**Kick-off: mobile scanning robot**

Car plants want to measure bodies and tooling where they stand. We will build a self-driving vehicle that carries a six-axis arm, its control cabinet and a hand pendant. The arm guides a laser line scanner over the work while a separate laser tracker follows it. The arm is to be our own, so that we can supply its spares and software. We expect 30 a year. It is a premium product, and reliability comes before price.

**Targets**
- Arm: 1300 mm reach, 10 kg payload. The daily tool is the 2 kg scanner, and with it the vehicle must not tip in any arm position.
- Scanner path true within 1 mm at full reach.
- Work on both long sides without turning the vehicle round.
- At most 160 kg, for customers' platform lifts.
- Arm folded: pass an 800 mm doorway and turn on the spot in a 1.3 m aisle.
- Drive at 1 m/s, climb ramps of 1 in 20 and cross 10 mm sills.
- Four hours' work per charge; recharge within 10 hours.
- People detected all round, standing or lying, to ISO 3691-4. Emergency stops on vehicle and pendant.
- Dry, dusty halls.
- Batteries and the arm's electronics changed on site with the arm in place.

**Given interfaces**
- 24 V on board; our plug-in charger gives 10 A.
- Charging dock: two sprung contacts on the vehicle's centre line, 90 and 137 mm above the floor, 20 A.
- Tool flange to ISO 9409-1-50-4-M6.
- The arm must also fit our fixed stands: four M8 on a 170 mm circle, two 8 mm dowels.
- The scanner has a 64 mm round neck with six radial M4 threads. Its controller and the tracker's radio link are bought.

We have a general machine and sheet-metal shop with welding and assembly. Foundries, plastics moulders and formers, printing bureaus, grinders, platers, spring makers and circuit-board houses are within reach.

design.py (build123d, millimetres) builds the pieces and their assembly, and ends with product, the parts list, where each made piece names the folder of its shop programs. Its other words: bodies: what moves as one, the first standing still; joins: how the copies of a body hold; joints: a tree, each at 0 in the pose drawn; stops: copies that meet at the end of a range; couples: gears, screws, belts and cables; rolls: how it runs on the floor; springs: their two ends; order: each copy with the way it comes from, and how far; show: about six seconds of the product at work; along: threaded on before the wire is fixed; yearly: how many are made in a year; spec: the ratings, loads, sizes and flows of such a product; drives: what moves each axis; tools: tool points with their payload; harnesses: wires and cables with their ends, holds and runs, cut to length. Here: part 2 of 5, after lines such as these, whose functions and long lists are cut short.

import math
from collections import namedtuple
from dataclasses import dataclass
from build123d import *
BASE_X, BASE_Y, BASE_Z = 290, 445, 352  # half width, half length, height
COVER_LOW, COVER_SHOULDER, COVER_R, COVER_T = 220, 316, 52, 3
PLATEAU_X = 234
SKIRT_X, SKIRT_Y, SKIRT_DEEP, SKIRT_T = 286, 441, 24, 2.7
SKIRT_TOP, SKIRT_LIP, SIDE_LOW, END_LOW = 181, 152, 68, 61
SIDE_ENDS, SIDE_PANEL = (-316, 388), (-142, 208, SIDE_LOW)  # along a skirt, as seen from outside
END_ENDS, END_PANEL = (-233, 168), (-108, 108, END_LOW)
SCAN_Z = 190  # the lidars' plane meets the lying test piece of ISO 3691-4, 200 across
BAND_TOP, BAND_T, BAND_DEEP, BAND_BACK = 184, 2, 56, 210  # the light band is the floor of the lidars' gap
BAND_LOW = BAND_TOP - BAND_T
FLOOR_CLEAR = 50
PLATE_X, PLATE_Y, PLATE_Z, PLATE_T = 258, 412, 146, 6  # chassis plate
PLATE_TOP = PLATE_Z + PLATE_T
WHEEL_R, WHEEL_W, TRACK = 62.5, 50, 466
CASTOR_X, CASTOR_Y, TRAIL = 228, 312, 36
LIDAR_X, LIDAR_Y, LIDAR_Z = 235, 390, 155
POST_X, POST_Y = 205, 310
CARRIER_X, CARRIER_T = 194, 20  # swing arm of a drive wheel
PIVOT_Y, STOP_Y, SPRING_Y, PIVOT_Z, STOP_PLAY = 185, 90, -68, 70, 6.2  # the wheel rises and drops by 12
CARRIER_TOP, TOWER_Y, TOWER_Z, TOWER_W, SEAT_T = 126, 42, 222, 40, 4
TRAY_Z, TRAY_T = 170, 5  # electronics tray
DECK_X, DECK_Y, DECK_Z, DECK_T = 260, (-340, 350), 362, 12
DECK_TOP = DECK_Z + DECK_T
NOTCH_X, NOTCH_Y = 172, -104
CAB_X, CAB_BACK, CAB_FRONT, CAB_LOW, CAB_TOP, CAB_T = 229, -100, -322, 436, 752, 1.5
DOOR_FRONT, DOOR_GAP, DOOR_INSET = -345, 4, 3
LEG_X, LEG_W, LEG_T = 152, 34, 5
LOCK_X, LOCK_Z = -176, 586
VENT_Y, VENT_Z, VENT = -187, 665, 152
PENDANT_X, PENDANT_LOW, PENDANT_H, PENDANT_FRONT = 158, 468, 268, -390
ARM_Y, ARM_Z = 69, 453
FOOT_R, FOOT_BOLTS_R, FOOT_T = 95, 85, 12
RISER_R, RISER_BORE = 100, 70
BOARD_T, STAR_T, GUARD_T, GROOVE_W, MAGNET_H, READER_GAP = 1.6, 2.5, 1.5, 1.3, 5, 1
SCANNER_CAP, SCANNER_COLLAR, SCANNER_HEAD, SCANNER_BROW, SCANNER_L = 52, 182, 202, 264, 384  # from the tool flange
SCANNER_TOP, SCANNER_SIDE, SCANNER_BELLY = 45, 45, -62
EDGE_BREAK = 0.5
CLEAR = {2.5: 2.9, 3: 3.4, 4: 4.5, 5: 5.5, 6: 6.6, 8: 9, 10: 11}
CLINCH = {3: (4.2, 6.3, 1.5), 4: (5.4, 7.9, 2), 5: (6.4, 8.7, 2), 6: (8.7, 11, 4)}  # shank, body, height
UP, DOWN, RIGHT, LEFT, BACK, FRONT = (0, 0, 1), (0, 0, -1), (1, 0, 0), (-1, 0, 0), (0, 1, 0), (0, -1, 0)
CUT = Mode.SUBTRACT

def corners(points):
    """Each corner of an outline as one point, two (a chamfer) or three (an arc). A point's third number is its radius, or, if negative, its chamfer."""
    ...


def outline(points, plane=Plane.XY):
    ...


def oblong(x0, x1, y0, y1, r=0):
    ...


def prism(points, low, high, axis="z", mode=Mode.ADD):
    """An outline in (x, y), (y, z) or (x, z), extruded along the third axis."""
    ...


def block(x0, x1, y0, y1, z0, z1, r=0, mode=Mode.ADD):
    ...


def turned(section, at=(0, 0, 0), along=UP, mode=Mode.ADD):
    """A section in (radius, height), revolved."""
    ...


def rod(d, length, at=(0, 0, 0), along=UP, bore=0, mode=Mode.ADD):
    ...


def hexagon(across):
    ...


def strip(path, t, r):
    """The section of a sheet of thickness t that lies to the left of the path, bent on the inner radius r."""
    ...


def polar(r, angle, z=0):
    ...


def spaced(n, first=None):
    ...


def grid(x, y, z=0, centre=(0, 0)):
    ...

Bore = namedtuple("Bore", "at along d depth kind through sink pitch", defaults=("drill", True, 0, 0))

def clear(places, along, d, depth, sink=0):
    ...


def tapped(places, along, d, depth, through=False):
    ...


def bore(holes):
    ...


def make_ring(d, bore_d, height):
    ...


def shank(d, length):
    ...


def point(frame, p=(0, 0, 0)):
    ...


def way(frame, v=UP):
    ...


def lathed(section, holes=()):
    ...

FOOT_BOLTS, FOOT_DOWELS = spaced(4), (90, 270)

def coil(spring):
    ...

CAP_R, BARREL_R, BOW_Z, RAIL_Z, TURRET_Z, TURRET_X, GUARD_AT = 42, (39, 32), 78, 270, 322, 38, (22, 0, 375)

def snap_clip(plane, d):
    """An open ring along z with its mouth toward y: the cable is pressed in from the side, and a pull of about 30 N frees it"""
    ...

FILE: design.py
def make_scanner_plate():
    with BuildPart() as part:
        prism([(-20, SCANNER_HEAD + 5, 3), (20, SCANNER_HEAD + 5, 3), (17, SCANNER_BROW - 5, 3), (-17, SCANNER_BROW - 5, 3)], SCANNER_TOP, SCANNER_TOP + 1.5, "x")
    return part.part


def make_scanner_strip():
    with BuildPart() as part:
        block(-21, 21, -2, 2, 0, 1.5, 1.5)
    return part.part


def make_scanner_rail():
    """A bumper on each flank of the reflector body."""
    with BuildPart() as part:
        prism([(16, 0), (16, 7, 3), (-10, 20, 20), (-50, 26, 3), (-51, 18, 3), (-36, 15), (-36, 0), (-29, 0), (-29, 14, 2), (-11, 12, 12), (9, 0)], -5, 5, "y")
    return part.part


def make_scanner_bow():
    """A bumper over the barrel."""
    r, half = BARREL_R[0], 38
    with BuildPart() as part:
        revolve(outline(oblong(r, r + 13, BOW_Z - 5, BOW_Z + 5, 1.5), Plane.XZ.rotated((0, 0, -half))), Axis.Z, 2 * half)
        revolve(outline(oblong(r - 1, r + 7, BOW_Z - 6, BOW_Z + 6), Plane.XZ.rotated((0, 0, 10 - half))), Axis.Z, 2 * half - 20, mode=CUT)
    return part.part


def make_scanner_reflector():
    return lathed([(0, 0), (12, 0), (12, 5, -1), (8.5, 5), (0, 1)])


def make_scanner_lamp():
    return lathed([(0, 0), (5, 0), (5, 5, 4), (0, 5)])


def make_scanner_guard():
    with BuildPart() as part:
        prism(oblong(-4, 4, -6, 6, 1), -60, 60, "y")
    return part.part


# ---------------------------------------------------------------- base: skin
def grown(points, by):
    """An anticlockwise outline, moved outward."""
    out = []
    for before, p, after in zip([points[-1], *points], points, [*points[1:], points[0]]):
        a, b = (Vector(*p[:2]) - Vector(*before[:2])).normalized(), (Vector(*after[:2]) - Vector(*p[:2])).normalized()
        side, r = Vector(a.Y + b.Y, -a.X - b.X) * (by / (1 + a.dot(b))), p[2] if len(p) > 2 else 0
        out.append((p[0] + side.X, p[1] + side.Y, r and max(r + math.copysign(1, a.cross(b).Z) * by, 0.5)))
    return out


def cover_form(wall=0, low=COVER_LOW):
    """The cover's body, or the room inside a wall: upright side, shoulder, cove and flat top. The profile is in (distance from the rim, height)."""
    inset, lean = BASE_X - PLATEAU_X, math.tan(math.radians(3))
    profile = [((COVER_LOW - low) * lean, low), ((COVER_LOW - COVER_SHOULDER) * lean, COVER_SHOULDER, 7), (-38, COVER_SHOULDER + 7, 42), (-inset, BASE_Z, 8), (-100, BASE_Z), (-100, low)]
    turns = corners(grown(profile, -wall))[:4]
    turns[0] = [Vector(profile[0][0] - wall, low)]
    level = lambda p: outline(oblong(-BASE_X - p.X, BASE_X + p.X, -BASE_Y - p.X, BASE_Y + p.X, COVER_R + 0.62 * p.X - 0.38 * wall), Plane.XY.offset(p.Y))
    with BuildPart() as part:
        for before, turn in zip(turns, turns[1:]):
            loft([level(before[-1]), level(turn[0])], ruled=True)
            loft([level(p) for p in turn])
    return part.part


POSTS = grid(POST_X, POST_Y)
DECK_HOLE = (95, -190)
COVER_HOLES = [(x, y, 21) for x, y, _ in POSTS] + [(*DECK_HOLE, 56)]


def make_top_cover():
    with BuildPart() as part:
        add(cover_form())
        add(cover_form(COVER_T, COVER_LOW - 1), mode=CUT)
        bore([Bore((x, y, BASE_Z), DOWN, d, COVER_T) for x, y, d in COVER_HOLES])
    return part.part


def skirt_form(ends, panel, wall=0, recess=False, deep=SKIRT_DEEP):
    """A skirt's body, or the room inside a wall. x runs along it, y is the height, and its face lies at z = 0."""
    edge = [(ends[0], SKIRT_LIP, 7), (panel[0] - 14, SKIRT_LIP, 52), (panel[0], panel[2], 12), (panel[1], panel[2], 12), (panel[1] + 14, SKIRT_LIP, min(52, ends[1] - panel[1] - 18)), (ends[1], SKIRT_LIP, 7), (ends[1], SKIRT_TOP, 7), (ends[0], SKIRT_TOP, 7)]
    lean, r = math.tan(math.radians(3)), 5 - wall
    level = lambda z, inward=0: outline(grown(edge, -wall - inward - (z + SKIRT_DEEP) * lean), Plane.XY.offset(z))
    with BuildPart() as part:
        loft([level(-deep), level(-5)], ruled=True)
        loft([level(-5 + r * math.sin(a), r - r * math.cos(a)) for a in (0, math.pi / 4, math.pi / 2)])
        if recess:
            loft([outline(oblong(-half, half, 20, top + 0.4 * wall, 8), Plane.XY.offset(z - wall)) for half, top, z in ((23, 161, -15), (78, SKIRT_TOP - 9, 1))], ruled=True, mode=CUT)
        if recess and not wall:  # the sheet turns down over the foot of the recess
            extrude(outline([(-77, 1), (-22, -14.9), (22, -14.9), (77, 1), (0, 30)], Plane.XZ.offset(-panel[2] - 2.7)), 6, dir=(0, -1, -1), mode=CUT)
    return part.part


def skirt(ends, panel, windows=()):
    with BuildPart() as part:
        add(skirt_form(ends, panel, 0, bool(windows)))
        add(skirt_form(ends, panel, SKIRT_T, bool(windows), SKIRT_DEEP + 1), mode=CUT)
        for window in windows:
            prism(window, -21, 1, mode=CUT)
    return part.part


PAD_HEIGHTS, CAMERA_X, CAMERA_H, CAMERA_TURN = (90, 137), 46, 115, 17
FRONT_WINDOWS = [oblong(-17, 17, y - 16, y + 16, 3.5) for y in PAD_HEIGHTS] + [oblong(x - 9, x + 9, *ys, 8.9) for x in (-CAMERA_X, CAMERA_X) for ys in ((74, 110), (117, 159))]
CAMERA_PLACES = [Pos(s * CAMERA_X, CAMERA_H, -13) * Rot(0, -s * CAMERA_TURN, 0) for s in (-1, 1)]


def make_side_skirt():
    return skirt(SIDE_ENDS, SIDE_PANEL)


def make_rear_skirt():
    return skirt(END_ENDS, END_PANEL)


def make_front_skirt():
    return skirt(END_ENDS, END_PANEL, FRONT_WINDOWS)


SIDE_FRAME, END_FRAME = Plane((-SKIRT_X, 0, 0), FRONT, LEFT).location, Plane((0, -SKIRT_Y, 0), RIGHT, FRONT).location
HALF_TURNS = (Location(), Rot(0, 0, 180))
SIDE_BLOCKS, END_BLOCKS, BLOCK_IN = (-188, -90, 90, 188), (-180, 105), -41
DIFFUSER = strip([(BAND_BACK, -BAND_DEEP), (BAND_TOP, -BAND_DEEP), (BAND_TOP, -8), (SKIRT_TOP + 1, -2)], BAND_T, 2)
STRIP_IN, STRIP_W = -46, 10


def make_skirt_block():
    with BuildPart() as part:
        prism([(PLATE_TOP, -53), (BAND_LOW, -53), (BAND_LOW, -29), (SKIRT_TOP - 7, -29, 3), (SKIRT_TOP - 7, -SKIRT_T), (159, -SKIRT_T), (159, -30), (PLATE_TOP, -30)], -12, 12, "x")
        block(-12, 12, BAND_LOW - 4, BAND_LOW, STRIP_IN - 1, STRIP_IN + STRIP_W + 1, mode=CUT)
        rod(6, 9.5, (0, PLATE_TOP, BLOCK_IN), BACK, mode=CUT)  # for an insert: the skirts are screwed on from below
    return part.part


def diffuser(ends):
    with BuildPart() as part:
        prism(DIFFUSER, *ends, "x")
        for x, inward in zip(ends, (1, -1)):  # mitres
            split(bisect_by=Plane((x, 0, 0), z_dir=(inward, 0, 1)), keep=Keep.TOP)
    return part.part


def make_side_diffuser():
    return diffuser(SIDE_ENDS)


def make_end_diffuser():
    return diffuser(END_ENDS)


SIDE_SOCKETS, END_SOCKETS = (162, 60), (-130, 30)  # in and through


def light_strip(ends, sockets):
    with BuildPart() as part:
        block(ends[0] + 50, ends[1] - 50, BAND_LOW - 3, BAND_LOW, STRIP_IN, STRIP_IN + STRIP_W)
        for x in sockets:
            block(x - 6, x + 6, BAND_LOW - 6.5, BAND_LOW, STRIP_IN, STRIP_IN + 8)
    return part.part


def make_side_light_strip():
    return light_strip(SIDE_ENDS, SIDE_SOCKETS)


def make_end_light_strip():
    return light_strip(END_ENDS, END_SOCKETS)


CORNER_R, CORNER_H, CORNER_SCREWS = 52, BAND_LOW - PLATE_TOP, [(10, -8, 0), (-8, 10, 0)]
CORNER_PLACE = Pos(SKIRT_X - CORNER_R, SKIRT_Y - CORNER_R, PLATE_TOP)


def make_corner_cover():
    with BuildPart() as part:
        revolve(outline([(0, 0), (CORNER_R - 3, 0), (CORNER_R - 3, -5), (CORNER_R, -5, 2), (CORNER_R, CORNER_H, 2), (CORNER_R - 6, CORNER_H), (CORNER_R - 3, CORNER_H - 6), (CORNER_R - 3, 4), (0, 4)], Plane.XZ), Axis.Z, 90)
        block(-16, 18, -16, 18, 0, 4, 4)
        for p in CORNER_SCREWS:
            rod(13, CORNER_H, p)
            rod(6, 9.5, p, mode=CUT)
    return part.part


def make_corner_window():
    """A tinted pane between the mitres of two light bands, under the lidars' plane."""
    top, back = BAND_TOP - PLATE_TOP, BAND_DEEP + BAND_T
    between = lambda near, far: [(CORNER_R - far, -far), (CORNER_R - near, -near), (-near, CORNER_R - near), (-far, CORNER_R - far)]
    with BuildPart() as part:
        with BuildSketch(Plane.XY.offset(top)) as pane:
            Circle(CORNER_R - 2)
            add(outline(between(2, back)))
            add(outline(between(-CORNER_R, back)), mode=Mode.INTERSECT)
        extrude(amount=CORNER_H - top)
        extrude(offset(pane.sketch, -5, mode=Mode.PRIVATE), -0.5, mode=CUT)  # the pane lies back in its frame
        prism(between(BAND_DEEP, back), top, BAND_BACK - PLATE_TOP)
    return part.part


# ---------------------------------------------------------------- base: chassis
CASTORS, CASTOR_SCREWS = grid(CASTOR_X, CASTOR_Y), grid(22.2, 38.1)  # the trade's plate, with holes 1 3/4 by 3 inches apart
CLEVIS_PLACES = [Pos(s * CARRIER_X, y, PIVOT_Z) * Rot(0, 0, 90 - 90 * s) for s in (-1, 1) for y in (PIVOT_Y, STOP_Y)]
CLEVIS_SCREWS = grid(0, 10, PLATE_Z - PIVOT_Z)
BATTERY_X, BATTERY_Y, BATTERY_TOP, BATTERY_SOCKET = 100, 145, 162, (-80, 134)  # half width, half length; low enough to lie under the tray
TUB_T, TUB_OVER, TUB_FLANGE, TUB_H = 2, 4, 22, PLATE_Z - FLOOR_CLEAR
TUB_SCREWS = grid(BATTERY_X + 17, 110)
BAYS = (Pos(0, 223), Pos(0, -215) * Rot(0, 0, 180))
STRAP_HOLES = grid(BATTERY_X + TUB_OVER + TUB_FLANGE + 4, 0)  # beside the tub's flanges
STRAP_SCREWS = [point(bay, p) for bay in BAYS for p in STRAP_HOLES]
ARCH_PLACE = Plane((-150, 3 - PLATE_Y, 120), RIGHT, FRONT).location  # the key switch looks out under the front skirt; half a turn on, the charging socket under the rear one
ARCH_HOLE, ARCH_DEEP, ARCH_LUG_T = (-145, -357, PLATE_Z), 30, 3
LUG_X, LUG_KNEE, LUG_DEEP = (-17, 5, 44), -26, (19, 19, 34)  # from the key: side, foot and inner edge of its box, the knee of that side, and the depths of its three walls
TRAY_POSTS = [(x, y, 0) for x in (-152, 152) for y in (-322, 60)]
NOSE_SCREWS = grid(25, 0, centre=(0, -SKIRT_Y + 66))
GUARD_X, GUARD_Y = BATTERY_X + 40, PIVOT_Y + 20  # a wheel guard stands between the swing arm and the castor's sweep


def chassis_plate_holes():
    level = lambda places: [(p[0], p[1], PLATE_TOP) for p in places]
    skirts = [point(turn * frame, (x, 0, BLOCK_IN)) for turn in HALF_TURNS for frame, xs in ((SIDE_FRAME, SIDE_BLOCKS), (END_FRAME, END_BLOCKS)) for x in xs]
    covers = [point(turn * CORNER_PLACE, p) for turn in HALF_TURNS for p in CORNER_SCREWS]
    castors = [point(Pos(*c), p) for c in CASTORS for p in CASTOR_SCREWS]
    tubs = [point(bay, p) for bay in BAYS for p in TUB_SCREWS]
    return (clear(level(skirts + covers), DOWN, 5, PLATE_T) + tapped(level(TRAY_POSTS + NOSE_SCREWS), DOWN, 5, PLATE_T, True) + tapped(level(castors + tubs + STRAP_SCREWS), DOWN, 6, PLATE_T, True)
            + tapped(level(lug_places(CHASSIS_UNITS)), DOWN, 4, PLATE_T, True) + clear(level([point(c, p) for c in CLEVIS_PLACES for p in CLEVIS_SCREWS]), DOWN, 6, PLATE_T))


def make_chassis_plate():
    with BuildPart() as part:
        block(-PLATE_X, PLATE_X, -PLATE_Y, PLATE_Y, PLATE_Z, PLATE_TOP, 20)
        for window in ((-76, 76, -450, -SKIRT_Y + 53), (-187, 187, -42, 46), (-76, -40, -400, -371), (40, 76, -400, -371), *((-BATTERY_X - 2, BATTERY_X + 2, y - BATTERY_Y - 2, y + BATTERY_Y + 2) for _, y, _ in map(point, BAYS))):
            block(*window, PLATE_Z, PLATE_TOP, 6, CUT)
        bore([Bore(p, UP, 40, PLATE_T) for p in grid(CARRIER_X, 0, PLATE_Z, (0, SPRING_Y))] + [Bore((x, y, PLATE_Z), UP, 20.3, PLATE_T) for x, y, _ in POSTS])
        bore([Bore(point(turn, ARCH_HOLE), UP, 18, PLATE_T) for turn in HALF_TURNS] + chassis_plate_holes())
    return part.part


POST_H, POST_SHOULDER = DECK_Z - PLATE_TOP, BASE_Z - COVER_T - PLATE_TOP


def deck_post():
    return [(0, -5), (10, -5, -0.5), (10, 0), (15, 0), (15, POST_SHOULDER, -0.5), (10, POST_SHOULDER), (10, POST_H, -0.5), (0, POST_H)], tapped([(0, 0, POST_H)], DOWN, 10, 22)


def make_deck_post():
    return lathed(*deck_post())


COVER_WASHER_T = DECK_Z - BASE_Z + 2  # the deck squeezes it by a sixth


def make_cover_washer():
    return make_ring(30, 20.4, COVER_WASHER_T)


def make_chassis_wall():
    end, top = POST_Y - 15, 330
    with BuildPart() as part:
        prism([(-end, PLATE_TOP), (SPRING_Y - 50, PLATE_TOP), (SPRING_Y - 50, TOWER_Z + 18, 15), (SPRING_Y + 50, TOWER_Z + 18, 15), (SPRING_Y + 50, PLATE_TOP), (end, PLATE_TOP), (end, top), (-end, top)], -1.5, 1.5, "x")
        for y0, y1 in ((-265, -145), (20, 125), (155, 265)):
            prism(oblong(y0, y1, 180, 295, 20), -1.5, 1.5, "x", CUT)
        bore([Bore(p, RIGHT, 12, 3) for p in grid(0, CASTOR_Y - CASTOR_SCREWS[-1][1], PLATE_TOP, (-1.5, 0))])  # over the castors' screws
    return part.part


def make_spring_tower():
    with BuildPart() as part:
        prism(strip([(TOWER_Y, PLATE_TOP), (TOWER_Y, TOWER_Z + 4), (-TOWER_Y, TOWER_Z + 4), (-TOWER_Y, PLATE_TOP)], 4, 4), -TOWER_W / 2, TOWER_W / 2, "x")
        bore(TOWER_HOLES)
    return part.part


TOWER_HOLES = [Bore((0, 0, TOWER_Z + 4), DOWN, 8, 4, "ream")]


def pan(x, y, high, t, r):
    """A floor on z = 0 with four walls bent up; the corners stay open."""
    for axis, a, b in (("y", x, y), ("x", y, x)):
        prism(strip([(-a, high), (-a, 0), (a, 0), (a, high)], t, r), t + r + 0.5 - b, b - t - r - 0.5, axis)


def make_battery_tub():
    """It hangs on four screws. Behind the end skirt, and in front the nose, its pack is unplugged; both are let down to the floor and drawn out endwise, with cover and deck in place."""
    x, y = BATTERY_X + TUB_OVER, BATTERY_Y + TUB_OVER
    ends = y - TUB_T - 2.5
    with BuildPart() as part:
        pan(x, y, TUB_H - 6, TUB_T, 2)
        flange = TUB_H - TUB_T
        prism(strip([(-x - TUB_FLANGE, flange), (-x, flange), (-x, 0), (x, 0), (x, flange), (x + TUB_FLANGE, flange)], TUB_T, 2), -ends, ends, "y")
        bore(clear([(*p[:2], flange) for p in TUB_SCREWS], UP, 6, TUB_T))
    return part.part


def make_battery():
    (x, y), (w, d) = BATTERY_SOCKET, SOCKET_SIZES["XT90"]
    with BuildPart() as part:
        block(-BATTERY_X, BATTERY_X, -BATTERY_Y, BATTERY_Y, FLOOR_CLEAR + TUB_T, BATTERY_TOP, 8)
        block(x - w / 2, x + w / 2, y - d / 2, y + d / 2, BATTERY_TOP, BATTERY_TOP + SOCKET_H)
        block(-50, 50, -35, 35, BATTERY_TOP - 28, BATTERY_TOP, 10, CUT)  # sunk handle
        block(-50, 50, -9, 9, BATTERY_TOP - 8, BATTERY_TOP)
    return part.part


def make_battery_strap():
    x, foot_end, top = BATTERY_X + 5, STRAP_HOLES[-1][0] + 8, BATTERY_TOP + 2
    with BuildPart() as part:
        prism(strip([(-foot_end, PLATE_TOP), (-x, PLATE_TOP), (-x, top), (x, top), (x, PLATE_TOP), (foot_end, PLATE_TOP)], 2, 2), -20, 20, "y")
        bore(clear([(x, y, PLATE_TOP) for x, y, _ in STRAP_HOLES], UP, 6, 2))
    return part.part


def make_battery_pad():
    with BuildPart() as part:  # strap or tub squeeze it to 2
        block(-15, 15, -18, 18, 0, 3, 3)
    return part.part


def make_switch_lug():
    """A folded box that fills the skirt's arch. Its walls stop short of the castor's sweep, and the battery tub's flange is drawn out through its slit"""
    t, bend, relief = ARCH_LUG_T, 2 * ARCH_LUG_T, 0.8
    top, low, slit = (z - ARCH_PLACE.position.Z for z in (PLATE_Z, FLOOR_CLEAR + bend, TUB_H))
    rim = [(LUG_X[0], top), (LUG_X[0], LUG_KNEE), (LUG_X[1], low), (LUG_X[2], low)]
    with BuildPart() as part:
        prism([*rim, (LUG_X[2], top)], -t, 0)
        for a, b, deep in zip(rim, rim[1:], LUG_DEEP):
            edge = Vector(b) - Vector(a)
            wall = [(0, 0), (bend, 0, bend), (bend, deep), (t, deep), (t, t, t), (0, t)]
            extrude(outline(wall, Plane(a, edge.cross(Vector(UP)), edge).offset(relief)), edge.length - 2 * relief, dir=edge)
        block(LUG_X[2] - 22, LUG_X[2] + 5, slit - 2.5, slit + 2.5, -t, 0, 2, CUT)
        rod(22.3, t, along=DOWN, mode=CUT)
    return part.part


def make_wheel_guard():
    with BuildPart() as part:
        prism([(GUARD_X, FLOOR_CLEAR, 6), (PLATE_X, FLOOR_CLEAR, 6), (PLATE_X, PLATE_Z), (GUARD_X, PLATE_Z)], 0, ARCH_LUG_T, "y")
    return part.part


def make_key_switch():
    return lathed([(0, -ARCH_DEEP), (11, -ARCH_DEEP), (11, 0), (14, 0), (14, 4, 1.5), (7, 4), (7, 5), (0, 5)])


def make_key():
    with BuildPart() as part:
        prism([(-3, 5), (3, 5), (3, 9), (9, 11, 3), (9, 25, 6), (-9, 25, 6), (-9, 11, 3), (-3, 9)], -1, 1, "x")
        with Locations((0, -16, 19)):
            Torus(11, 0.9)  # its ring
    return part.part


def make_charging_socket():
    return lathed([(0, -ARCH_DEEP), (11, -ARCH_DEEP), (11, 0), (14, 0), (14, 4, 1.5), (9, 4), (9, -14), (0, -14)])


LIDAR_PLACE = Pos(LIDAR_X, -LIDAR_Y, LIDAR_Z) * Rot(0, 0, -45)
LIDAR_BACK, LIDAR_SHIM, LIDAR_BODY, LIDAR_WINDOW = -48, 1, 71, SCAN_Z - LIDAR_Z - 6
LIDAR_SCREWS = [(LIDAR_BACK, y, z) for y in (-11, 11) for z in (84, 130)]
LIDAR_THREADS = tapped(LIDAR_SCREWS, RIGHT, 5, 10)


def make_lidar():
    """It hangs upside down, so that its window looks through the gap under the cover."""
    with BuildPart() as part:
        turned([(0, 0), (52, 0, 3), (52, 13, 2), (37, 15), (38.5, LIDAR_WINDOW - 5), (42, LIDAR_WINDOW - 4), (42, LIDAR_WINDOW - 1), (39, LIDAR_WINDOW), (45, LIDAR_BODY), (0, LIDAR_BODY)])
        block(-60, LIDAR_BACK, -30, 30, 0, 20, mode=CUT)
        prism([(LIDAR_BACK, -46, 4), (46, -46, 45.9), (46, 46, 45.9), (LIDAR_BACK, 46, 4)], LIDAR_BODY, 148)
        bore(LIDAR_THREADS)
    return part.part


def make_lidar_bracket():
    with BuildPart() as part:
        prism([(-40, PLATE_TOP - LIDAR_Z), (22, PLATE_TOP - LIDAR_Z), (22, 140, 6), (-22, 140, 6), (-22, 60)], LIDAR_BACK - LIDAR_SHIM - 4, LIDAR_BACK - LIDAR_SHIM, "x")
        bore(clear(LIDAR_SCREWS, LEFT, 5, LIDAR_SHIM + 4))
        rod(12, LIDAR_SHIM + 4, (LIDAR_BACK, 7.5, PLATE_TOP - LIDAR_Z), LEFT, mode=CUT)  # over a castor's screw
    return part.part


def make_lidar_shim():
    return make_ring(12, 5.3, LIDAR_SHIM)  # peeled until the scan plane nowhere rises, and falls by 5 a metre at most


CAMERA_SCREWS = grid(0, 22.5, -25)
CAMERA_THREADS = tapped(CAMERA_SCREWS, UP, 3, 6)


def make_depth_camera():
    with BuildPart() as part:
        block(-12.5, 12.5, -45, 45, -25, 0, 10)
        for y in (-28, -14, 14, 32):
            rod(9, 1, (0, y, 0), DOWN, mode=CUT)
        bore(CAMERA_THREADS)
    return part.part


NOSE_TOP, NOSE_HEEL = PLATE_TOP + 10, BATTERY_Y + TUB_OVER - SKIRT_Y - BAYS[1].position.Y


def make_nose_holder():
    with BuildPart() as part:
        block(-72, 72, 70, NOSE_TOP, -52, -47, 5)
        block(-36, 36, PLATE_TOP, NOSE_TOP, -76, -47)
        block(-13, 13, 66, PLATE_TOP, -52, -22, 3)  # spine
        block(-30, 30, 62, 78, NOSE_HEEL, -47, 3)  # its heel leads the dock's push into the end wall of the battery tub
        for y in PAD_HEIGHTS:
            block(-13, 13, y - 12, y + 12, -47, -20, 3)
        for place in CAMERA_PLACES:
            for p in CAMERA_SCREWS:
                rod(16, 13, point(place, p), way(place, DOWN))
                rod(CLEAR[3], 20, point(place, p), way(place, DOWN), mode=CUT)
                rod(7, 20, point(place, (*p[:2], -31)), way(place, DOWN), mode=CUT)
        bore([Bore((0, y, -52), UP, 8.4, 32) for y in PAD_HEIGHTS] + clear([(x, PLATE_TOP, -y - SKIRT_Y) for x, y, _ in NOSE_SCREWS], BACK, 5, NOSE_TOP - PLATE_TOP))
    return part.part


PAD_OUTLINE, PAD_T = oblong(-16, 16, -15, 15, 3), 8
PAD_HOLES = tapped([(0, 0, PAD_T)], DOWN, 5, PAD_T, True)


def make_pad_sleeve():
    return make_ring(8, 5.3, 32)  # lug and pad are clamped through brass, not through the nylon


def make_charging_pad():
    with BuildPart() as part:
        prism(PAD_OUTLINE, 0, PAD_T)
        bore(PAD_HOLES)
    return part.part


# ---------------------------------------------------------------- base: wheels
MOTOR_SCREWS = [(y, z) for y in (-27, 27) for z in (8, 52)]  # from the wheel's axis
CARRIER_OUTLINE = [(SPRING_Y - 16, 100, 12), (-24, 40, 15), (24, 40, 15), (44, FLOOR_CLEAR, 20), (PIVOT_Y + 18, FLOOR_CLEAR, 16), (PIVOT_Y + 18, 88, 16), (62, 104, 20), (40, CARRIER_TOP, 15), (SPRING_Y - 16, CARRIER_TOP, 2)]
STOP_SLOT = oblong(STOP_Y - 9, STOP_Y + 9, PIVOT_Z - STOP_PLAY - 6, PIVOT_Z + STOP_PLAY + 6, 6)
CARRIER_HOLES = [Bore((PIVOT_Y, PIVOT_Z, CARRIER_T), DOWN, 16, CARRIER_T, "ream"), *clear([(y, WHEEL_R + z, CARRIER_T) for y, z in MOTOR_SCREWS], DOWN, 6, CARRIER_T),
                 Bore((SPRING_Y, CARRIER_TOP, CARRIER_T / 2), FRONT, 8, 6, "ream", False)]
SWING = round(math.degrees(math.asin(STOP_PLAY / (PIVOT_Y - STOP_Y))), 2)


def make_drive_carrier():
    with BuildPart() as part:
        prism(CARRIER_OUTLINE, 0, CARRIER_T)
        prism(STOP_SLOT, 0, CARRIER_T, mode=CUT)
        rod(32, CARRIER_T, (0, WHEEL_R, 0), mode=CUT)
        bore(CARRIER_HOLES)
    return part.part


CLEVIS_SECTION = [(-26.5, -18, 1), (-10.5, -18, 1), (-10.5, 62, 7.5), (10.5, 62, 7.5), (10.5, -18, 1), (19.5, -18, 1), (19.5, PLATE_Z - PIVOT_Z, 1), (-26.5, PLATE_Z - PIVOT_Z, 1)]
CLEVIS_HOLES = [Bore((19.5, 0, 0), LEFT, 12, 9, "ream"), *tapped([(-26.5, 0, 0)], RIGHT, 10, 16, True), *tapped(CLEVIS_SCREWS, DOWN, 6, 14, True)]


def make_clevis():
    with BuildPart() as part:
        prism(CLEVIS_SECTION, -18, 18, "y")
        bore(CLEVIS_HOLES)
    return part.part


def make_shoulder_screw():
    with BuildPart() as part:  # ISO 7379
        turned([*shank(10, 45), (5, -30), (5.98, -30), (5.98, 0), (9, 0), (9, 9, -0.8), (0, 9)])
        prism(hexagon(6), 4, 9, mode=CUT)
    return part.part


def make_pivot_bush():
    return make_ring(16.03, 12.02, CARRIER_T)


# 2.5 N/mm and 132 N: with its own weight a wheel bears on the floor with 240 N, and with 185 N on its lower stop. At a friction of 0.8 it passes its
# rated 10 N m, and the castors keep enough load for the 149 N m of arm and scanner stretched out sideways
WHEEL_SPRING = dict(wire=2.8, outer=28, active_coils=15, free_length=140, fitted_length=TOWER_Z - CARRIER_TOP - 2 * SEAT_T)


def make_wheel_spring():
    return coil(WHEEL_SPRING)


def spring_seat():
    return [(0, -4), (4.02, -4, -0.4), (4.02, 0), (14, 0, -0.3), (14, SEAT_T), (10, SEAT_T), (10, 30, -2), (0, 30)], []


def make_spring_seat():
    return lathed(*spring_seat())


GEARMOTOR_THREADS = tapped([(y, z, 0) for y, z in MOTOR_SCREWS], DOWN, 6, 12)
HUB_IN = TRACK / 2 - WHEEL_W / 2 - CARRIER_X + CARRIER_T / 2
HUB_L, HUB_R, KEY_W, KEYWAY_R = 42, 48, 6, 12.8
HUB_RIB = [(HUB_R, 5), (56, 5, -0.5), (56, WHEEL_W - 5, -0.5), (HUB_R, WHEEL_W - 5)]  # keys the tread


def make_gearmotor():
    """z runs outward along the wheel's axis from the mounting face, and y is up"""
    with BuildPart() as part:
        block(-36, 36, -22, 82, -45, 0, 22)
        turned([(0, -165), (28, -165, 3), (28, -140), (35, -140, 2), (35, -45), (0, -45)], (0, 46, 0))
        turned([(0, 0), (15.98, 0), (15.98, 16, -0.5), (0, 16)])
        rod(25.1, 50, (0, 0, -30), mode=CUT)
        bore(GEARMOTOR_THREADS)
    return part.part


AXLE_THREADS = tapped([(0, 0, HUB_IN + HUB_L - 0.5)], DOWN, 6, 16)


def make_gearmotor_shaft():
    with BuildPart() as part:
        turned([(0, -30), (12.5, -30), (12.5, HUB_IN), (9.99, HUB_IN), (9.99, HUB_IN + HUB_L - 0.5, -0.8), (0, HUB_IN + HUB_L - 0.5)])
        block(6, 12.5, -2.99, 2.99, HUB_IN + 4, HUB_IN + 36)  # key, DIN 6885, 6 x 6
        bore(AXLE_THREADS)
    return part.part


def wheel_hub():
    return [(10, 0, -0.5), (HUB_R, 0, -0.5), *HUB_RIB, (HUB_R, WHEEL_W, -0.5), (44, WHEEL_W), (40, HUB_L), (10, HUB_L, -0.5)], []


def make_wheel_hub():
    with BuildPart() as part:
        turned(wheel_hub()[0])
        block(0, KEYWAY_R, -KEY_W / 2, KEY_W / 2, 0, HUB_L, mode=CUT)
    return part.part


def make_drive_tyre():
    return lathed([(HUB_R, 1), (WHEEL_R, 1, 4), (WHEEL_R, WHEEL_W - 1, 4), (HUB_R, WHEEL_W - 1), *HUB_RIB[::-1]])


def make_wheel_washer():
    return make_ring(30, 6.4, 2)


def make_castor_plate():
    with BuildPart() as part:
        block(-30, 30, -47, 47, PLATE_Z - 5, PLATE_Z, 8)
        rod(56, 5, (0, 0, PLATE_Z - 9))
        rod(20, 6, (0, 0, PLATE_Z - 15))
        bore(clear([(x, y, PLATE_Z) for x, y, _ in CASTOR_SCREWS], DOWN, 6, 5))
    return part.part


def make_castor_fork():
    top = PLATE_Z - 9.1
    with BuildPart() as part:
        turned([(10.05, top - 9), (30, top - 9, 2), (30, top, 3), (10.05, top)])
        for x in (-23, 18):
            prism([(-18, top - 6), (-12, 100, 30), (TRAIL - 14, WHEEL_R - 20, 12), (TRAIL + 18, WHEEL_R - 8, 12), (24, 105, 40), (18, top - 6)], x, x + 5, "x")
        rod(12, 50, (-25, TRAIL, WHEEL_R), RIGHT)
    return part.part


def make_castor_wheel():
    side = [(52, 15.5, 1), (48, 15.5), (48, 12), (46, 12), (46, 16, 2), (16, 17.5), (6.05, 17.5)]  # rim, gap and thread guard
    return lathed([(r, -z, *round_) for r, z, *round_ in side[::-1]] + side)

def make_castor_tyre():
    return lathed([(52, -16), (WHEEL_R, -16, 8), (WHEEL_R, 16, 8), (52, 16)])


# ---------------------------------------------------------------- bought electric units
# A case with a lug at each end along y; sockets on its top: name, (plug, x, y)
Unit = namedtuple("Unit", "at size sockets turn piece", defaults=(0, None))
SOCKET_SIZES = {"XT90": (23, 12), "XT60": (18, 11), "MR60": (22, 11), "RJ45": (17, 16), "USB-A": (16, 9), "JST XH 2": (9, 7), **{f"Micro-Fit 2x{n}": (4 + 3 * n, 10) for n in range(1, 6)}}
SOCKET_H = 4
TRAY_UNITS = {
    "Motor controller": Unit((90, -85), (120, 80, 32), {"supply": ("XT60", 40, -25), "left": ("MR60", -40, 25), "right": ("MR60", 15, 25), "left sense": ("Micro-Fit 2x4", -14, 25), "right sense": ("Micro-Fit 2x4", 42, 25),
                                                        "data": ("USB-A", -40, -25), "speed": ("Micro-Fit 2x3", -12, -25)}),
    "Contactor pair": Unit((95, -182), (100, 44, 48), {"in": ("XT90", -34, 0), "out": ("XT90", 35, -8), "coils": ("Micro-Fit 2x3", 0, -8)}),
    "Safety controller": Unit((88, -275), (100, 70, 70), {"front": ("Micro-Fit 2x3", -10, -22), "rear": ("Micro-Fit 2x3", -38, 22), "speed": ("Micro-Fit 2x3", -14, 22), "wheels": ("Micro-Fit 2x3", 10, 22), "arm": ("Micro-Fit 2x3", 36, 22),
                                                          "stop": ("Micro-Fit 2x5", 20, -4), "supply": ("Micro-Fit 2x1", -36, 0), "net": ("RJ45", -36, -22)}),
    "Base computer": Unit((-30, -260), (104, 110, 45), {"left": ("USB-A", -30, -30), "right": ("USB-A", 30, -30), "net": ("RJ45", 0, 5), "drive": ("USB-A", 36, 35), "supply": ("Micro-Fit 2x2", -10, 40)}),
    "Router": Unit((-124, -250), (60, 96, 28), {**{name: ("RJ45", -8, 18 * k) for k, name in enumerate(("front", "safety", "net", "deck", "rear"), -2)}, "supply": ("Micro-Fit 2x1", 18, 38)}),
}
CHASSIS_UNITS = {
    "Isolator": Unit((164, 272), (50, 110, 50), {**{name: ("XT90", 0, 22 * k) for k, name in enumerate(("arm", "board", "front", "rear"), -2)}, "charge": ("XT60", -12, 44), "key": ("Micro-Fit 2x1", 14, 44)}),
    "Arm contactors": TRAY_UNITS["Contactor pair"]._replace(at=(164, 134), turn=-90, piece="Contactor pair"),
}
CABINET_UNITS = {
    "Arm converter": Unit((72, 70), (190, 92, 50), {"in": ("XT90", 60, -28), "out": ("XT60", -20, -28)}),
    "Arm computer": Unit((-105, 58), (120, 116, 45), {"supply": ("Micro-Fit 2x1", -30, -42), "bus": ("Micro-Fit 2x2", 42, -42), "fan": ("JST XH 2", -30, 20), "net": ("RJ45", 25, 0)}),
    "Computer converter": Unit((-118, -48), (76, 36, 28), {"in": ("Micro-Fit 2x1", 22, 0), "out": ("Micro-Fit 2x1", -17, 0)}),
    "Brake resistor": Unit((-35, -70), (30, 80, 20), {"in": ("XT60", 0, 20), "heat": ("JST XH 2", 0, -20)}),
}
UNITS = {**TRAY_UNITS, **CHASSIS_UNITS, **CABINET_UNITS}
LUG_T = 3


def lugs(unit):
    return grid(0, unit.size[1] / 2 + 7)


def unit_place(unit):
    return Pos(*unit.at) * Rot(0, 0, unit.turn)


def lug_places(units):
    return [point(unit_place(u), p) for u in units.values() for p in lugs(u)]


def make_unit(name):
    unit = UNITS[name]
    x, y, high = unit.size[0] / 2, unit.size[1] / 2, unit.size[2]
    with BuildPart() as part:
        block(-x, x, -y, y, 0, high, 4)
        block(-10, 10, -y - 13, y + 13, 0, LUG_T, 4)
        for plug, a, b in unit.sockets.values():
            w, d = SOCKET_SIZES[plug]
            block(a - w / 2, a + w / 2, b - d / 2, b + d / 2, high, high + SOCKET_H)
        bore(clear(lugs(unit), UP, 4, LUG_T))
    return part.part


POWER_BOARD, POWER_BOARD_AT = (150, 100), (-72, -108)
SAFETY_BOARD, SAFETY_BOARD_AT = (170, 100), (85, -62)
BOARD_STAND = 8
POWER_PLUGS = {"J1": ("XT90", 62, 12, 90), "J2": ("XT60", 62, -10, 90), "J3": ("XT60", 62, -31, 90), "J4": ("XT60", 16, 42, 180), "J5": ("XT30", 62, 31, 90), "J6": ("MF4", 16, -38, 0), "J7": ("MF2", -34, -38, 0),
               "J8": ("MF2", -14, -38, 0), "J9": ("XH4", -67, 0, 90), "J10": ("XH4", -54, -40, 0), "J11": ("XH4", -16, 42, 0), "J12": ("XH4", -54, 42, 0), "J13": ("XT60", 40, 42, 180)}
SAFETY_PLUGS = {"J1": ("XT30", 72, -8, 90), "J2": ("MF2", -74, -22, 0), "J3": ("XT60", 20, 38, 0), "J4": ("Mini-Fit 10", 22, -37, 0), "J5": ("XT60", -76, 4, 90), "J6": ("MF2", -74, 30, 0), "J7": ("MF4", -50, 39, 0),
                "J8": ("MF8", -28, -38, 0), "J9": ("MF6", -58, -38, 0), "J10": ("MF10", 56, -38, 0), "J11": ("XH2", -48, -25, 0)}


def board_screws(size, at=(0, 0)):
    return [(at[0] + x, at[1] + y, 0) for x in (5 - size[0] / 2, 0, size[0] / 2 - 5) for y in (5 - size[1] / 2, size[1] / 2 - 5)]


def plain_board(size):
    with BuildPart() as part:
        block(-size[0] / 2, size[0] / 2, -size[1] / 2, size[1] / 2, 0, BOARD_T, 3)
        bore([Bore(p, UP, 3.2, BOARD_T) for p in board_screws(size)])
    return part.part


def make_power_board():
    return plain_board(POWER_BOARD)


def make_safety_board():
    return plain_board(SAFETY_BOARD)


TRAY_HOLES = tapped(lug_places(TRAY_UNITS), UP, 4, TRAY_T, True) + tapped(board_screws(POWER_BOARD, POWER_BOARD_AT), UP, 3, TRAY_T, True)


def make_electronics_tray():
    with BuildPart() as part:
        block(-164, 164, -334, 71, 0, TRAY_T, 8)
        block(-120, 120, -18, 40, 0, TRAY_T, 15, CUT)
        bore(TRAY_HOLES + clear(TRAY_POSTS, UP, 5, TRAY_T))
    return part.part


# ---------------------------------------------------------------- deck
RISER_SCREWS = [polar(FOOT_BOLTS_R, a) for a in spaced(4, 20)]
RISER_H, SOCKET_ANGLE, SOCKET_Z = ARM_Z - DECK_TOP, 0, 30
SHELF_T, SHELF_X = 4, NOTCH_X + 16
SHELF_SCREWS = [(x, y, 0) for x in (8 - SHELF_X, SHELF_X - 8) for y in (-325, -225, -125)]
LEG_Y = (DOOR_FRONT + 2, CAB_BACK - 12)
LEG_FEET, LEG_HEADS = (LEG_Y[0] + 20, LEG_Y[1] - 20), (-300, -134)
RADIO_SCREWS = [(-90, -282, 0), (25, -282, 0)]
LEAD_CLIP, CLIP_SCREW = (35, ARM_Y, DECK_TOP), (0, 10, 1.2)  # it holds the arm socket's leads inside the riser
DECK_TIE = (7 - DECK_X, 30, 0)  # a tie through this hole holds the scanner's cable to the deck's edge
DECK_HOLES = [Bore(DECK_TIE, UP, 6, DECK_T)] + tapped(SHELF_SCREWS, UP, 5, 7) + tapped([(LEAD_CLIP[0], ARM_Y + CLIP_SCREW[1], 0)], UP, 4, DECK_T, True) + clear([(x, y + ARM_Y, 0) for x, y, _ in RISER_SCREWS], UP, 8, DECK_T, 18.2)


def deck_outline():
    front, back = DECK_Y
    return [(-DECK_X, front, 4), (-NOTCH_X, front, 2), (-NOTCH_X, NOTCH_Y, 6), (NOTCH_X, NOTCH_Y, 6), (NOTCH_X, front, 2), (DECK_X, front, 4), (DECK_X, back, 4), (-DECK_X, back, 4)]


def make_deck_plate(broken=True):
    with BuildPart() as part:
        prism(deck_outline(), 0, DECK_T)
        if broken:
            chamfer(part.edges().filter_by(Plane.XY), EDGE_BREAK)
        bore(DECK_HOLES + clear(POSTS, UP, 10, DECK_T))
    return part.part


def make_cabinet_shelf():
    with BuildPart() as part:
        block(-SHELF_X, SHELF_X, DOOR_FRONT - 8, NOTCH_Y + 12, 0, SHELF_T, 4)
        bore(clear(SHELF_SCREWS + RADIO_SCREWS + [(x, y, 0) for x in (-LEG_X, LEG_X) for y in LEG_FEET], UP, 5, SHELF_T) + [Bore((*DECK_HOLE, 0), UP, 56, SHELF_T)])
    return part.part


def riser():
    section = [(RISER_BORE, 0, -1), (RISER_R, 0, -1), (RISER_R, RISER_H, -1), (RISER_BORE, RISER_H, -1)]
    top = tapped([polar(FOOT_BOLTS_R, a, RISER_H) for a in FOOT_BOLTS], DOWN, 8, 20) + [Bore(polar(FOOT_BOLTS_R, a, RISER_H), DOWN, 7.97, 10, "ream", False) for a in FOOT_DOWELS]
    mouth, inward = polar(RISER_R, SOCKET_ANGLE, SOCKET_Z), polar(-1, SOCKET_ANGLE)
    return section, top + tapped(RISER_SCREWS, UP, 8, 20) + [Bore(mouth, inward, 30, 3, "flat", False), Bore(mouth, inward, 20, RISER_R - RISER_BORE + 1, "tap", True, 0, 1.5)]


def make_riser():
    return lathed(*riser())


def make_cable_clip():
    t = CLIP_SCREW[2]
    with BuildPart() as part:
        block(-5, 5, 0, 15, 0, t)
        rod(6.4 + 2 * t, 10, (-5, 0, 3.2 + t), RIGHT, 6.4)
        bore(clear([CLIP_SCREW], DOWN, 4, t))
    return part.part


def make_arm_socket():
    with BuildPart() as part:
        turned([(0, -16), (10, -16, -1), (10, 0), (11.5, 0), (11.5, 20, -0.5), (0, 20)])
        prism(hexagon(25), 0, 8)
    return part.part


LEG_HOLES = tapped([(0, y, DECK_Z) for y in LEG_FEET], UP, 5, LEG_T, True) + tapped([(0, y, CAB_LOW) for y in LEG_HEADS], DOWN, 5, LEG_T, True)


def make_cabinet_leg():
    front, back = LEG_Y
    with BuildPart() as part:
        prism(strip([(back - 34, DECK_Z), (back, DECK_Z), (back, CAB_LOW), (front, CAB_LOW), (front, DECK_Z), (front + 34, DECK_Z)], LEG_T, LEG_T), -LEG_W / 2, LEG_W / 2, "x")
        bore(LEG_HOLES)
    return part.part


RADIO_X, RADIO_Y, RADIO_Z = (-194, 52), (-336, -228), (DECK_TOP + 1, 424)
FLAP_X, FLAP_BACK, FLAP_T, FLAP_SEAT = (-244, -216), -256, 2.5, -225  # foot and head of the slanting flap, its rear edge, its wall, and the seat of its screws
FLAP_SCREWS = [(FLAP_SEAT, y, 402) for y in (RADIO_Y[0] + 16, FLAP_BACK - 16)]
RADIO_THREADS = tapped([(x, y, DECK_Z) for x, y, _ in RADIO_SCREWS], UP, 5, 8) + tapped([(RADIO_X[0], y, z) for _, y, z in FLAP_SCREWS], RIGHT, 4, 11)
RADIO_SOCKET, RADIO_AERIALS = (RADIO_X[0], -240, 396), [(x, RADIO_Y[1], 404) for x in (-160, -184)]


def make_radio_link():
    with BuildPart() as part:
        prism(oblong(*RADIO_Y, *RADIO_Z, 4), *RADIO_X, "x")
        prism(oblong(*RADIO_Y, DECK_Z, RADIO_Z[1], 4), -LEG_X + 22, RADIO_X[1], "x")
        prism(oblong(RADIO_Y[0] - 1, RADIO_Y[1] + 1, DECK_Z, RADIO_Z[1] + 1, 5), 2, 16, "x")
        prism(oblong(-303, -289, 396, 408), RADIO_X[0], RADIO_X[0] + 14, "x", CUT)  # service socket
        bore(RADIO_THREADS)
    return part.part


def make_radio_flap():
    """A hood over the service socket, open below; its slanting face stands proud of the cheeks."""
    (foot_x, head_x), (low, high), front, end, t = FLAP_X, RADIO_Z, RADIO_Y[0], RADIO_X[0], FLAP_T
    with BuildPart() as part:
        prism(strip([(end, high), (head_x, high), (foot_x, low + t)], t, 4), front - 2, FLAP_BACK, "y")
        for y in (front, FLAP_BACK - 2 - t):
            prism([(end, low), (end, high - 1), (head_x + 2, high - 1, 4), (foot_x + 2, low + t), (foot_x + 5, low)], y, y + t, "y")
        for p in FLAP_SCREWS:
            rod(12, end - FLAP_SEAT, p, RIGHT)
            rod(8, 12, p, LEFT, mode=CUT)
        bore(clear(FLAP_SCREWS, RIGHT, 4, end - FLAP_SEAT))
    return part.part


# ---------------------------------------------------------------- cabinet
HANDLE_X, HANDLE_Y, HANDLE_H = 68, -212, 50
AERIAL_AT, STOP_BOX_AT = (-134, -207), (176, -211)
STOP_BOX_EARS = [(0, -78, 0), (-15, 71, 0), (15, 71, 0)]  # the rear two
GLANDS = {"stop box": (-85, -185), "pendant": (-48, -205), "arm": (35, -185)}
PANEL_STAND = 10
PANEL_PLACE, PANEL_POSTS = Plane((10, CAB_BACK - CAB_T - PANEL_STAND - TRAY_T, 600), RIGHT, FRONT).location, grid(165, 130)
CONTROLLER_Y, CONTROLLER_Z, CONTROLLER_IN = (-276, -144), (446, 520), -112
CONTROLLER_SOCKETS = {"scanner": (-252, 498, 22), "spare": (-256, 476, 16), "radio": (-190, 482, 16)}
CONTROLLER_SCREWS = [(-190, CONTROLLER_Y[0] - 9, CAB_LOW), (CONTROLLER_IN + 9, -245, CAB_LOW)]  # through its lugs
CONTROLLER_FACE = [(-CAB_X, y, z) for y in (CONTROLLER_Y[0] - 8, CONTROLLER_Y[1] + 8) for z in (CONTROLLER_Z[0] + 2, CONTROLLER_Z[1] + 4)]  # screws into its front flange
VENT_CUT = 124  # the cut-out of a snap-in filter fan
HINGE_AXIS, HINGE_HEIGHTS = (CAB_X + 5, CAB_FRONT + 1.5), (464, 722)  # near the corners, where the sheet is stiff
HANGERS = grid(80, 0, centre=(0, 205))
HORNS, HORN_R, HORN_DEEP, HORN_FLOOR = [(x, CAB_BACK, 682) for x in (-125, -5)], 32, 36, 4  # the pendant's spare cable is wound on two horns
CLIP_STAND = 12
HORN_CLIP = Plane((-190, CAB_BACK + CLIP_STAND, 718), UP, LEFT).location  # keeps the turns from slipping off
PENDANT_PLACE = Plane((0, DOOR_FRONT, PENDANT_LOW), RIGHT, FRONT).location
DOOR_PLACE = Plane((0, DOOR_FRONT, (CAB_LOW + CAB_TOP) / 2), RIGHT, BACK).location


def vent_place(side):
    return Plane((side * CAB_X, VENT_Y, VENT_Z), (0, side, 0), (side, 0, 0)).location


def make_cabinet_shell():
    top = lambda places, at=(0, 0): [(p[0] + at[0], p[1] + at[1], CAB_TOP) for p in places]
    with BuildPart() as part:
        prism(strip([(CAB_FRONT, CAB_LOW), (CAB_BACK, CAB_LOW), (CAB_BACK, CAB_TOP), (CAB_FRONT, CAB_TOP)], CAB_T, CAB_T), CAB_T - CAB_X, CAB_X - CAB_T, "x")
        bore(clear(top(grid(HANDLE_X, 0), (0, HANDLE_Y)), DOWN, 6, CAB_T) + clear(top(grid(0, 35), AERIAL_AT), DOWN, 4, CAB_T) + [Bore(p, DOWN, CLINCH[5][0], CAB_T) for p in top(STOP_BOX_EARS, STOP_BOX_AT)]
             + clear([(x, y, CAB_LOW) for x in (-LEG_X, LEG_X) for y in LEG_HEADS], UP, 5, CAB_T) + [Bore(p, UP, CLINCH[5][0], CAB_T) for p in CONTROLLER_SCREWS] + [Bore((*p, CAB_LOW), UP, 16.3, CAB_T) for p in GLANDS.values()]
             + [Bore((*DECK_HOLE, CAB_LOW), UP, 50, CAB_T)] + clear([(x, CAB_BACK, z) for x, _, z in (point(PANEL_PLACE, p) for p in PANEL_POSTS)], FRONT, 5, CAB_T) + [Bore(p, FRONT, CLINCH[5][0], CAB_T) for p in HORNS])
    return part.part


def cabinet_side(side):
    x0, x1 = sorted((side * CAB_X, side * (CAB_X - CAB_T)))
    with BuildPart() as part:
        prism([(CAB_FRONT + 3.5, CAB_LOW), (CAB_BACK, CAB_LOW, 3), (CAB_BACK, CAB_TOP, 3), (CAB_FRONT + 3.5, CAB_TOP)], x0, x1, "x")
        prism(strip([(side * (CAB_X - 22), CAB_FRONT), (side * CAB_X, CAB_FRONT), (side * CAB_X, CAB_FRONT + 10)][::side], CAB_T, CAB_T), CAB_LOW + 2, CAB_TOP - 2)
        prism(oblong(VENT_Y - VENT_CUT / 2, VENT_Y + VENT_CUT / 2, VENT_Z - VENT_CUT / 2, VENT_Z + VENT_CUT / 2, 4), x0, x1, "x", CUT)
        if side < 0:
            prism(grown(oblong(*CONTROLLER_Y, *CONTROLLER_Z, 2), 0.5), x0, x1, "x", CUT)
            bore(clear(CONTROLLER_FACE, RIGHT, 3, CAB_T))
    return part.part


def make_cabinet_left_side():
    return cabinet_side(-1)


def make_cabinet_right_side():
    return cabinet_side(1)


def make_cabinet_door():
    local = lambda p: point(DOOR_PLACE.inverse(), p)
    with BuildPart() as part:
        pan(CAB_X - DOOR_INSET, (CAB_TOP - CAB_LOW) / 2 - DOOR_INSET, CAB_FRONT - DOOR_GAP - DOOR_FRONT, CAB_T, CAB_T)
        bore([Bore(local((LOCK_X, DOOR_FRONT, LOCK_Z)), UP, 22.3, CAB_T), *clear([local(point(PENDANT_PLACE, p)) for p in HANGERS], UP, 4, CAB_T)])
    return part.part


def make_cable_horn():
    rim, inside, top = HORN_R + 10, HORN_R - 2.5, HORN_DEEP + 3
    return lathed([(CLEAR[5] / 2, 0), (HORN_R, 0), (HORN_R, HORN_DEEP, 2), (rim, HORN_DEEP, 1), (rim, top, 1), (inside, top, 3), (inside, HORN_FLOOR, 3), (CLEAR[5] / 2, HORN_FLOOR)])


def make_snap_clip():
    with BuildPart() as part:
        block(-12, 12, -CLIP_STAND, 1.5 - CLIP_STAND, -10, 10)
        block(-1.5, 1.5, -CLIP_STAND, -3, -7, 7)
        snap_clip(Plane.XY, 6)
    return part.part


def make_door_buffer():
    with BuildPart() as part:  # the cabinet is vented and has no seal; the door shuts on two of these
        block(-6, 6, -6, 6, 0, DOOR_GAP, 1)
    return part.part


def make_hinge_leaf():
    with BuildPart() as part:  # its heel stops the door at a right angle
        prism([(-5, 0), (14, 0), (14, 6, 2), (0, 22, 2), (-5, 22)], -25, 25)
        rod(10, 50, (0, 0, -25))
        rod(10.6, 25, bore=5, mode=CUT)
    return part.part


def make_hinge_flap():
    with BuildPart() as part:
        block(-5, 0, -20, 0, 0, 25)
        block(-5 - DOOR_INSET, 0, -20, -6, 0, 25)
        rod(10, 25)
        rod(5.1, 25, mode=CUT)
    return part.part


LOCK_DEEP = CAB_FRONT + CAB_T - DOOR_FRONT


def make_lock_barrel():
    with BuildPart() as part:
        turned([(6.05, 0.2 - LOCK_DEEP), (11, 0.2 - LOCK_DEEP), (11, 0), (17, 0), (15, 5, 2), (9, 5), (9, 1), (6.05, 1)])
        block(2, 5, 7.5, 9.5, -LOCK_DEEP - 3, 1 - LOCK_DEEP)
        block(-9.5, -7.5, -5, -2, -LOCK_DEEP - 3, 1 - LOCK_DEEP)
    return part.part


def make_lock_cam():
    with BuildPart() as part:
        turned([(0, -LOCK_DEEP), (6, -LOCK_DEEP), (6, 1.1), (8.5, 1.1), (8.5, 4, 1), (0, 4)])
        block(-1, 1, -6, 6, 2, 4, mode=CUT)
        block(-4, 4, -4, 4, -LOCK_DEEP - 2.8, -LOCK_DEEP)
        bore(LOCK_THREADS)
    return part.part


LOCK_THREADS = tapped([(0, 0, -LOCK_DEEP - 2.8)], UP, 5, 10)


def make_lock_tongue():
    with BuildPart() as part:
        block(-7.5, 42, -7.5, 7.5, -LOCK_DEEP - 3, -LOCK_DEEP, 7.4)
        for s in (-1, 1):  # ramps that draw the door in
            prism([(s * 2, -LOCK_DEEP), (s * 8, -LOCK_DEEP), (s * 8, -LOCK_DEEP - 1.6)], 22, 43, "x", CUT)
        block(-4.02, 4.02, -4.02, 4.02, -LOCK_DEEP - 3, -LOCK_DEEP, mode=CUT)
    return part.part


def make_panel_nut(d):
    with BuildPart() as part:
        prism(hexagon(d + 5), 0, 4)
        rod(d, 4, mode=CUT)
    return part.part


def vent(deep):
    half, body = VENT / 2, VENT_CUT / 2 - 0.25
    with BuildPart() as part:
        block(-half, half, -half, half, 0, 8, 5)
        chamfer(part.edges().group_by(Axis.Z)[-1], 2)
        block(-body, body, -body, body, -deep, 0, 5)
        rod(114, deep, along=DOWN, bore=40, mode=CUT)
        for y in range(-60, 60, 11):
            prism([(y, 8), (y + 5, 1.5), (y + 11, 1.5), (y + 7, 8)], -62, 62, "x", CUT)
        for x, s, _ in grid(38, 1):  # four catches hold it in the sheet
            block(x - 7.5, x + 7.5, *sorted((s * (body - 4), s * body)), -18, 0, mode=CUT)
            prism([(s * (body + y), z) for y, z in ((-1.5, -19), (0, -19), (0, -8), (1, -CAB_T - 1), (1, -CAB_T), (0, -CAB_T), (0, -0.5), (-1.5, -0.5))], x - 6, x + 6, "x")
    return part.part


def make_filter_fan():
    return vent(45)


def make_exit_filter():
    return vent(22)


HANDLE_THREADS = tapped(grid(HANDLE_X, 0), UP, 6, 12)


def make_handle():
    outer, inner = HANDLE_X + 8, HANDLE_X - 8
    with BuildPart() as part:
        prism([(-outer, 0), (-inner, 0), (-inner, HANDLE_H - 13, 9), (inner, HANDLE_H - 13, 9), (inner, 0), (outer, 0), (outer, HANDLE_H, 20), (-outer, HANDLE_H, 20)], -11, 11, "y")
        fillet([e for e in part.edges() if abs(e.center().Y) > 10 and e.center().Z > 1], 4)
        bore(HANDLE_THREADS)
    return part.part


def make_handle_channel():
    with BuildPart() as part:  # under the roof, it leads the handle's pull to the sides
        prism(strip([(15, -16), (15, 0), (-15, 0), (-15, -16)], 2, 2), 14 - CAB_X, CAB_X - 14, "x")
        bore(clear(grid(HANDLE_X, 0), DOWN, 6, 2))
    return part.part


AERIAL_THREADS = tapped(grid(0, 35), UP, 4, 8)
AERIAL_X, AERIAL_SOCKETS = 53, (-30, -12)


def make_aerial():
    with BuildPart() as part:
        block(-AERIAL_X, AERIAL_X, -62, 62, 0, 51, 14)
        fillet(part.edges().group_by(Axis.Z)[-1], 5)
        block(-60, 60, -70, 70, 33, 33.8, mode=CUT)  # seam under its cap
        block(1 - AERIAL_X, AERIAL_X - 1, -61, 61, 33, 33.8, 13)
        block(16 - AERIAL_X, AERIAL_X - 16, -46, 46, 50, 51, 6, CUT)  # sunk field in the cap
        for y in AERIAL_SOCKETS:
            rod(10, 6, (-AERIAL_X, y, 22), LEFT)
        bore(AERIAL_THREADS)
    return part.part


CONTROLLER_THREADS = tapped([(x + CAB_T, y, z) for x, y, z in CONTROLLER_FACE], RIGHT, 3, 4, True)


def make_scanner_controller():
    with BuildPart() as part:
        block(CAB_T - CAB_X + 0.5, CONTROLLER_IN, *CONTROLLER_Y, CAB_LOW + CAB_T, CONTROLLER_Z[1] + 3)
        prism(oblong(*CONTROLLER_Y, *CONTROLLER_Z, 2), -CAB_X - 1, -CAB_X + 3, "x")
        prism(oblong(CONTROLLER_Y[0] - 14, CONTROLLER_Y[1] + 14, CONTROLLER_Z[0] - 4, CONTROLLER_Z[1] + 10, 2), CAB_T - CAB_X, CAB_T - CAB_X + 4, "x")
        for y, z, d in CONTROLLER_SOCKETS.values():
            rod(d, 5, (-CAB_X - 1, y, z), LEFT)
        for x, y, z in CONTROLLER_SCREWS:
            block(x - 10, x + 8, y - 8, y + 10, z + CAB_T, z + CAB_T + LUG_T)
        bore(clear(CONTROLLER_SCREWS, UP, 5, CAB_T + LUG_T) + CONTROLLER_THREADS)
    return part.part


def make_socket_cap():
    return lathed([(0, 0), (7, 0), (7, 5), (6, 6), (5.5, 16, 2), (0, 16)])


PANEL_HOLES = tapped(lug_places(CABINET_UNITS), DOWN, 4, TRAY_T, True) + tapped(board_screws(SAFETY_BOARD, SAFETY_BOARD_AT), DOWN, 3, TRAY_T, True) + tapped(PANEL_POSTS, DOWN, 5, TRAY_T, True)


def make_mounting_panel():
    with BuildPart() as part:
        block(-176, 176, -141, 141, -TRAY_T, 0, 5)
        bore(PANEL_HOLES)
    return part.part


def make_gland(d, cable):
    across, high = {12: (15, 22), 16: (19, 25)}[d]
    with BuildPart() as part:
        turned([(cable / 2, -11), (d / 2, -11, -0.5), (d / 2, 5.5), (0.55 * across, 5.5), (0.55 * across, high, 4), (cable / 2, high)])
        prism(hexagon(across), 0, 3.5)
        rod(cable, 4, mode=CUT)
    return part.part


def make_grommet():
    return lathed([(21, -2.5, 1), (28, -2.5, 1), (28, 0), (25, 0), (25, CAB_T), (26, CAB_T), (25, CAB_T + 2.5), (21, CAB_T + 2.5, 1)])


# ---------------------------------------------------------------- pendant: x across, y up, z out from the door
PENDANT_OUTLINE = [(-PENDANT_X, 0, 18), (PENDANT_X, 0, 18), (PENDANT_X, 238, 22), (92, PENDANT_H, 110), (-92, PENDANT_H, 110), (-PENDANT_X, 238, 22)]
PENDANT_ROOM, PENDANT_SEAM, PENDANT_T, PENDANT_WALL = grown(PENDANT_OUTLINE, -9), 29, DOOR_FRONT - PENDANT_FRONT, 4
SCREEN, BEZEL_FACE = oblong(-137, 137, 24, 208, 3.5), 6
SCREEN_SEAT = grown(SCREEN, 6.5)
PENDANT_STOP, PENDANT_POWER, PENDANT_GLAND = (-12, 236), (38, 236), (-20, 0, 16)
PENDANT_SCREWS = [(x, y) for x in (4.5 - PENDANT_X, PENDANT_X - 4.5) for y in (30, 210)]
EYE_PLACE, EYE_SCREWS, EYE_FOOT = Plane((0, PENDANT_H, 10), RIGHT, BACK).location, grid(19, 0), 3  # to hang it up away from the robot
BACK_HOLES = [*tapped([point(EYE_PLACE, p) for p in EYE_SCREWS], FRONT, 3, 9, True), *clear([(*p, PENDANT_SEAM) for p in PENDANT_SCREWS], DOWN, 3, PENDANT_SEAM), *(Bore((*p, 0), UP, 6, 17, "flat", False) for p in PENDANT_SCREWS), Bore(PENDANT_GLAND, BACK, 12, 9, "tap", True, 0, 1.5)]
BEZEL_HOLES = tapped([(*p, PENDANT_SEAM) for p in PENDANT_SCREWS], UP, 3, 9) + [Bore((*p, PENDANT_T - BEZEL_FACE), UP, d, BEZEL_FACE) for p, d in ((PENDANT_STOP, 16.5), (PENDANT_POWER, 16.5))]
KEYHOLE_LIFT = 14
KEYHOLES = [shape for x, y, _ in HANGERS for shape in (oblong(x - 4.7, x + 4.7, y - 16, y + 4.5, 4.6), oblong(x - 8, x + 8, y - KEYHOLE_LIFT - 8, y - KEYHOLE_LIFT + 8, 7.9))]
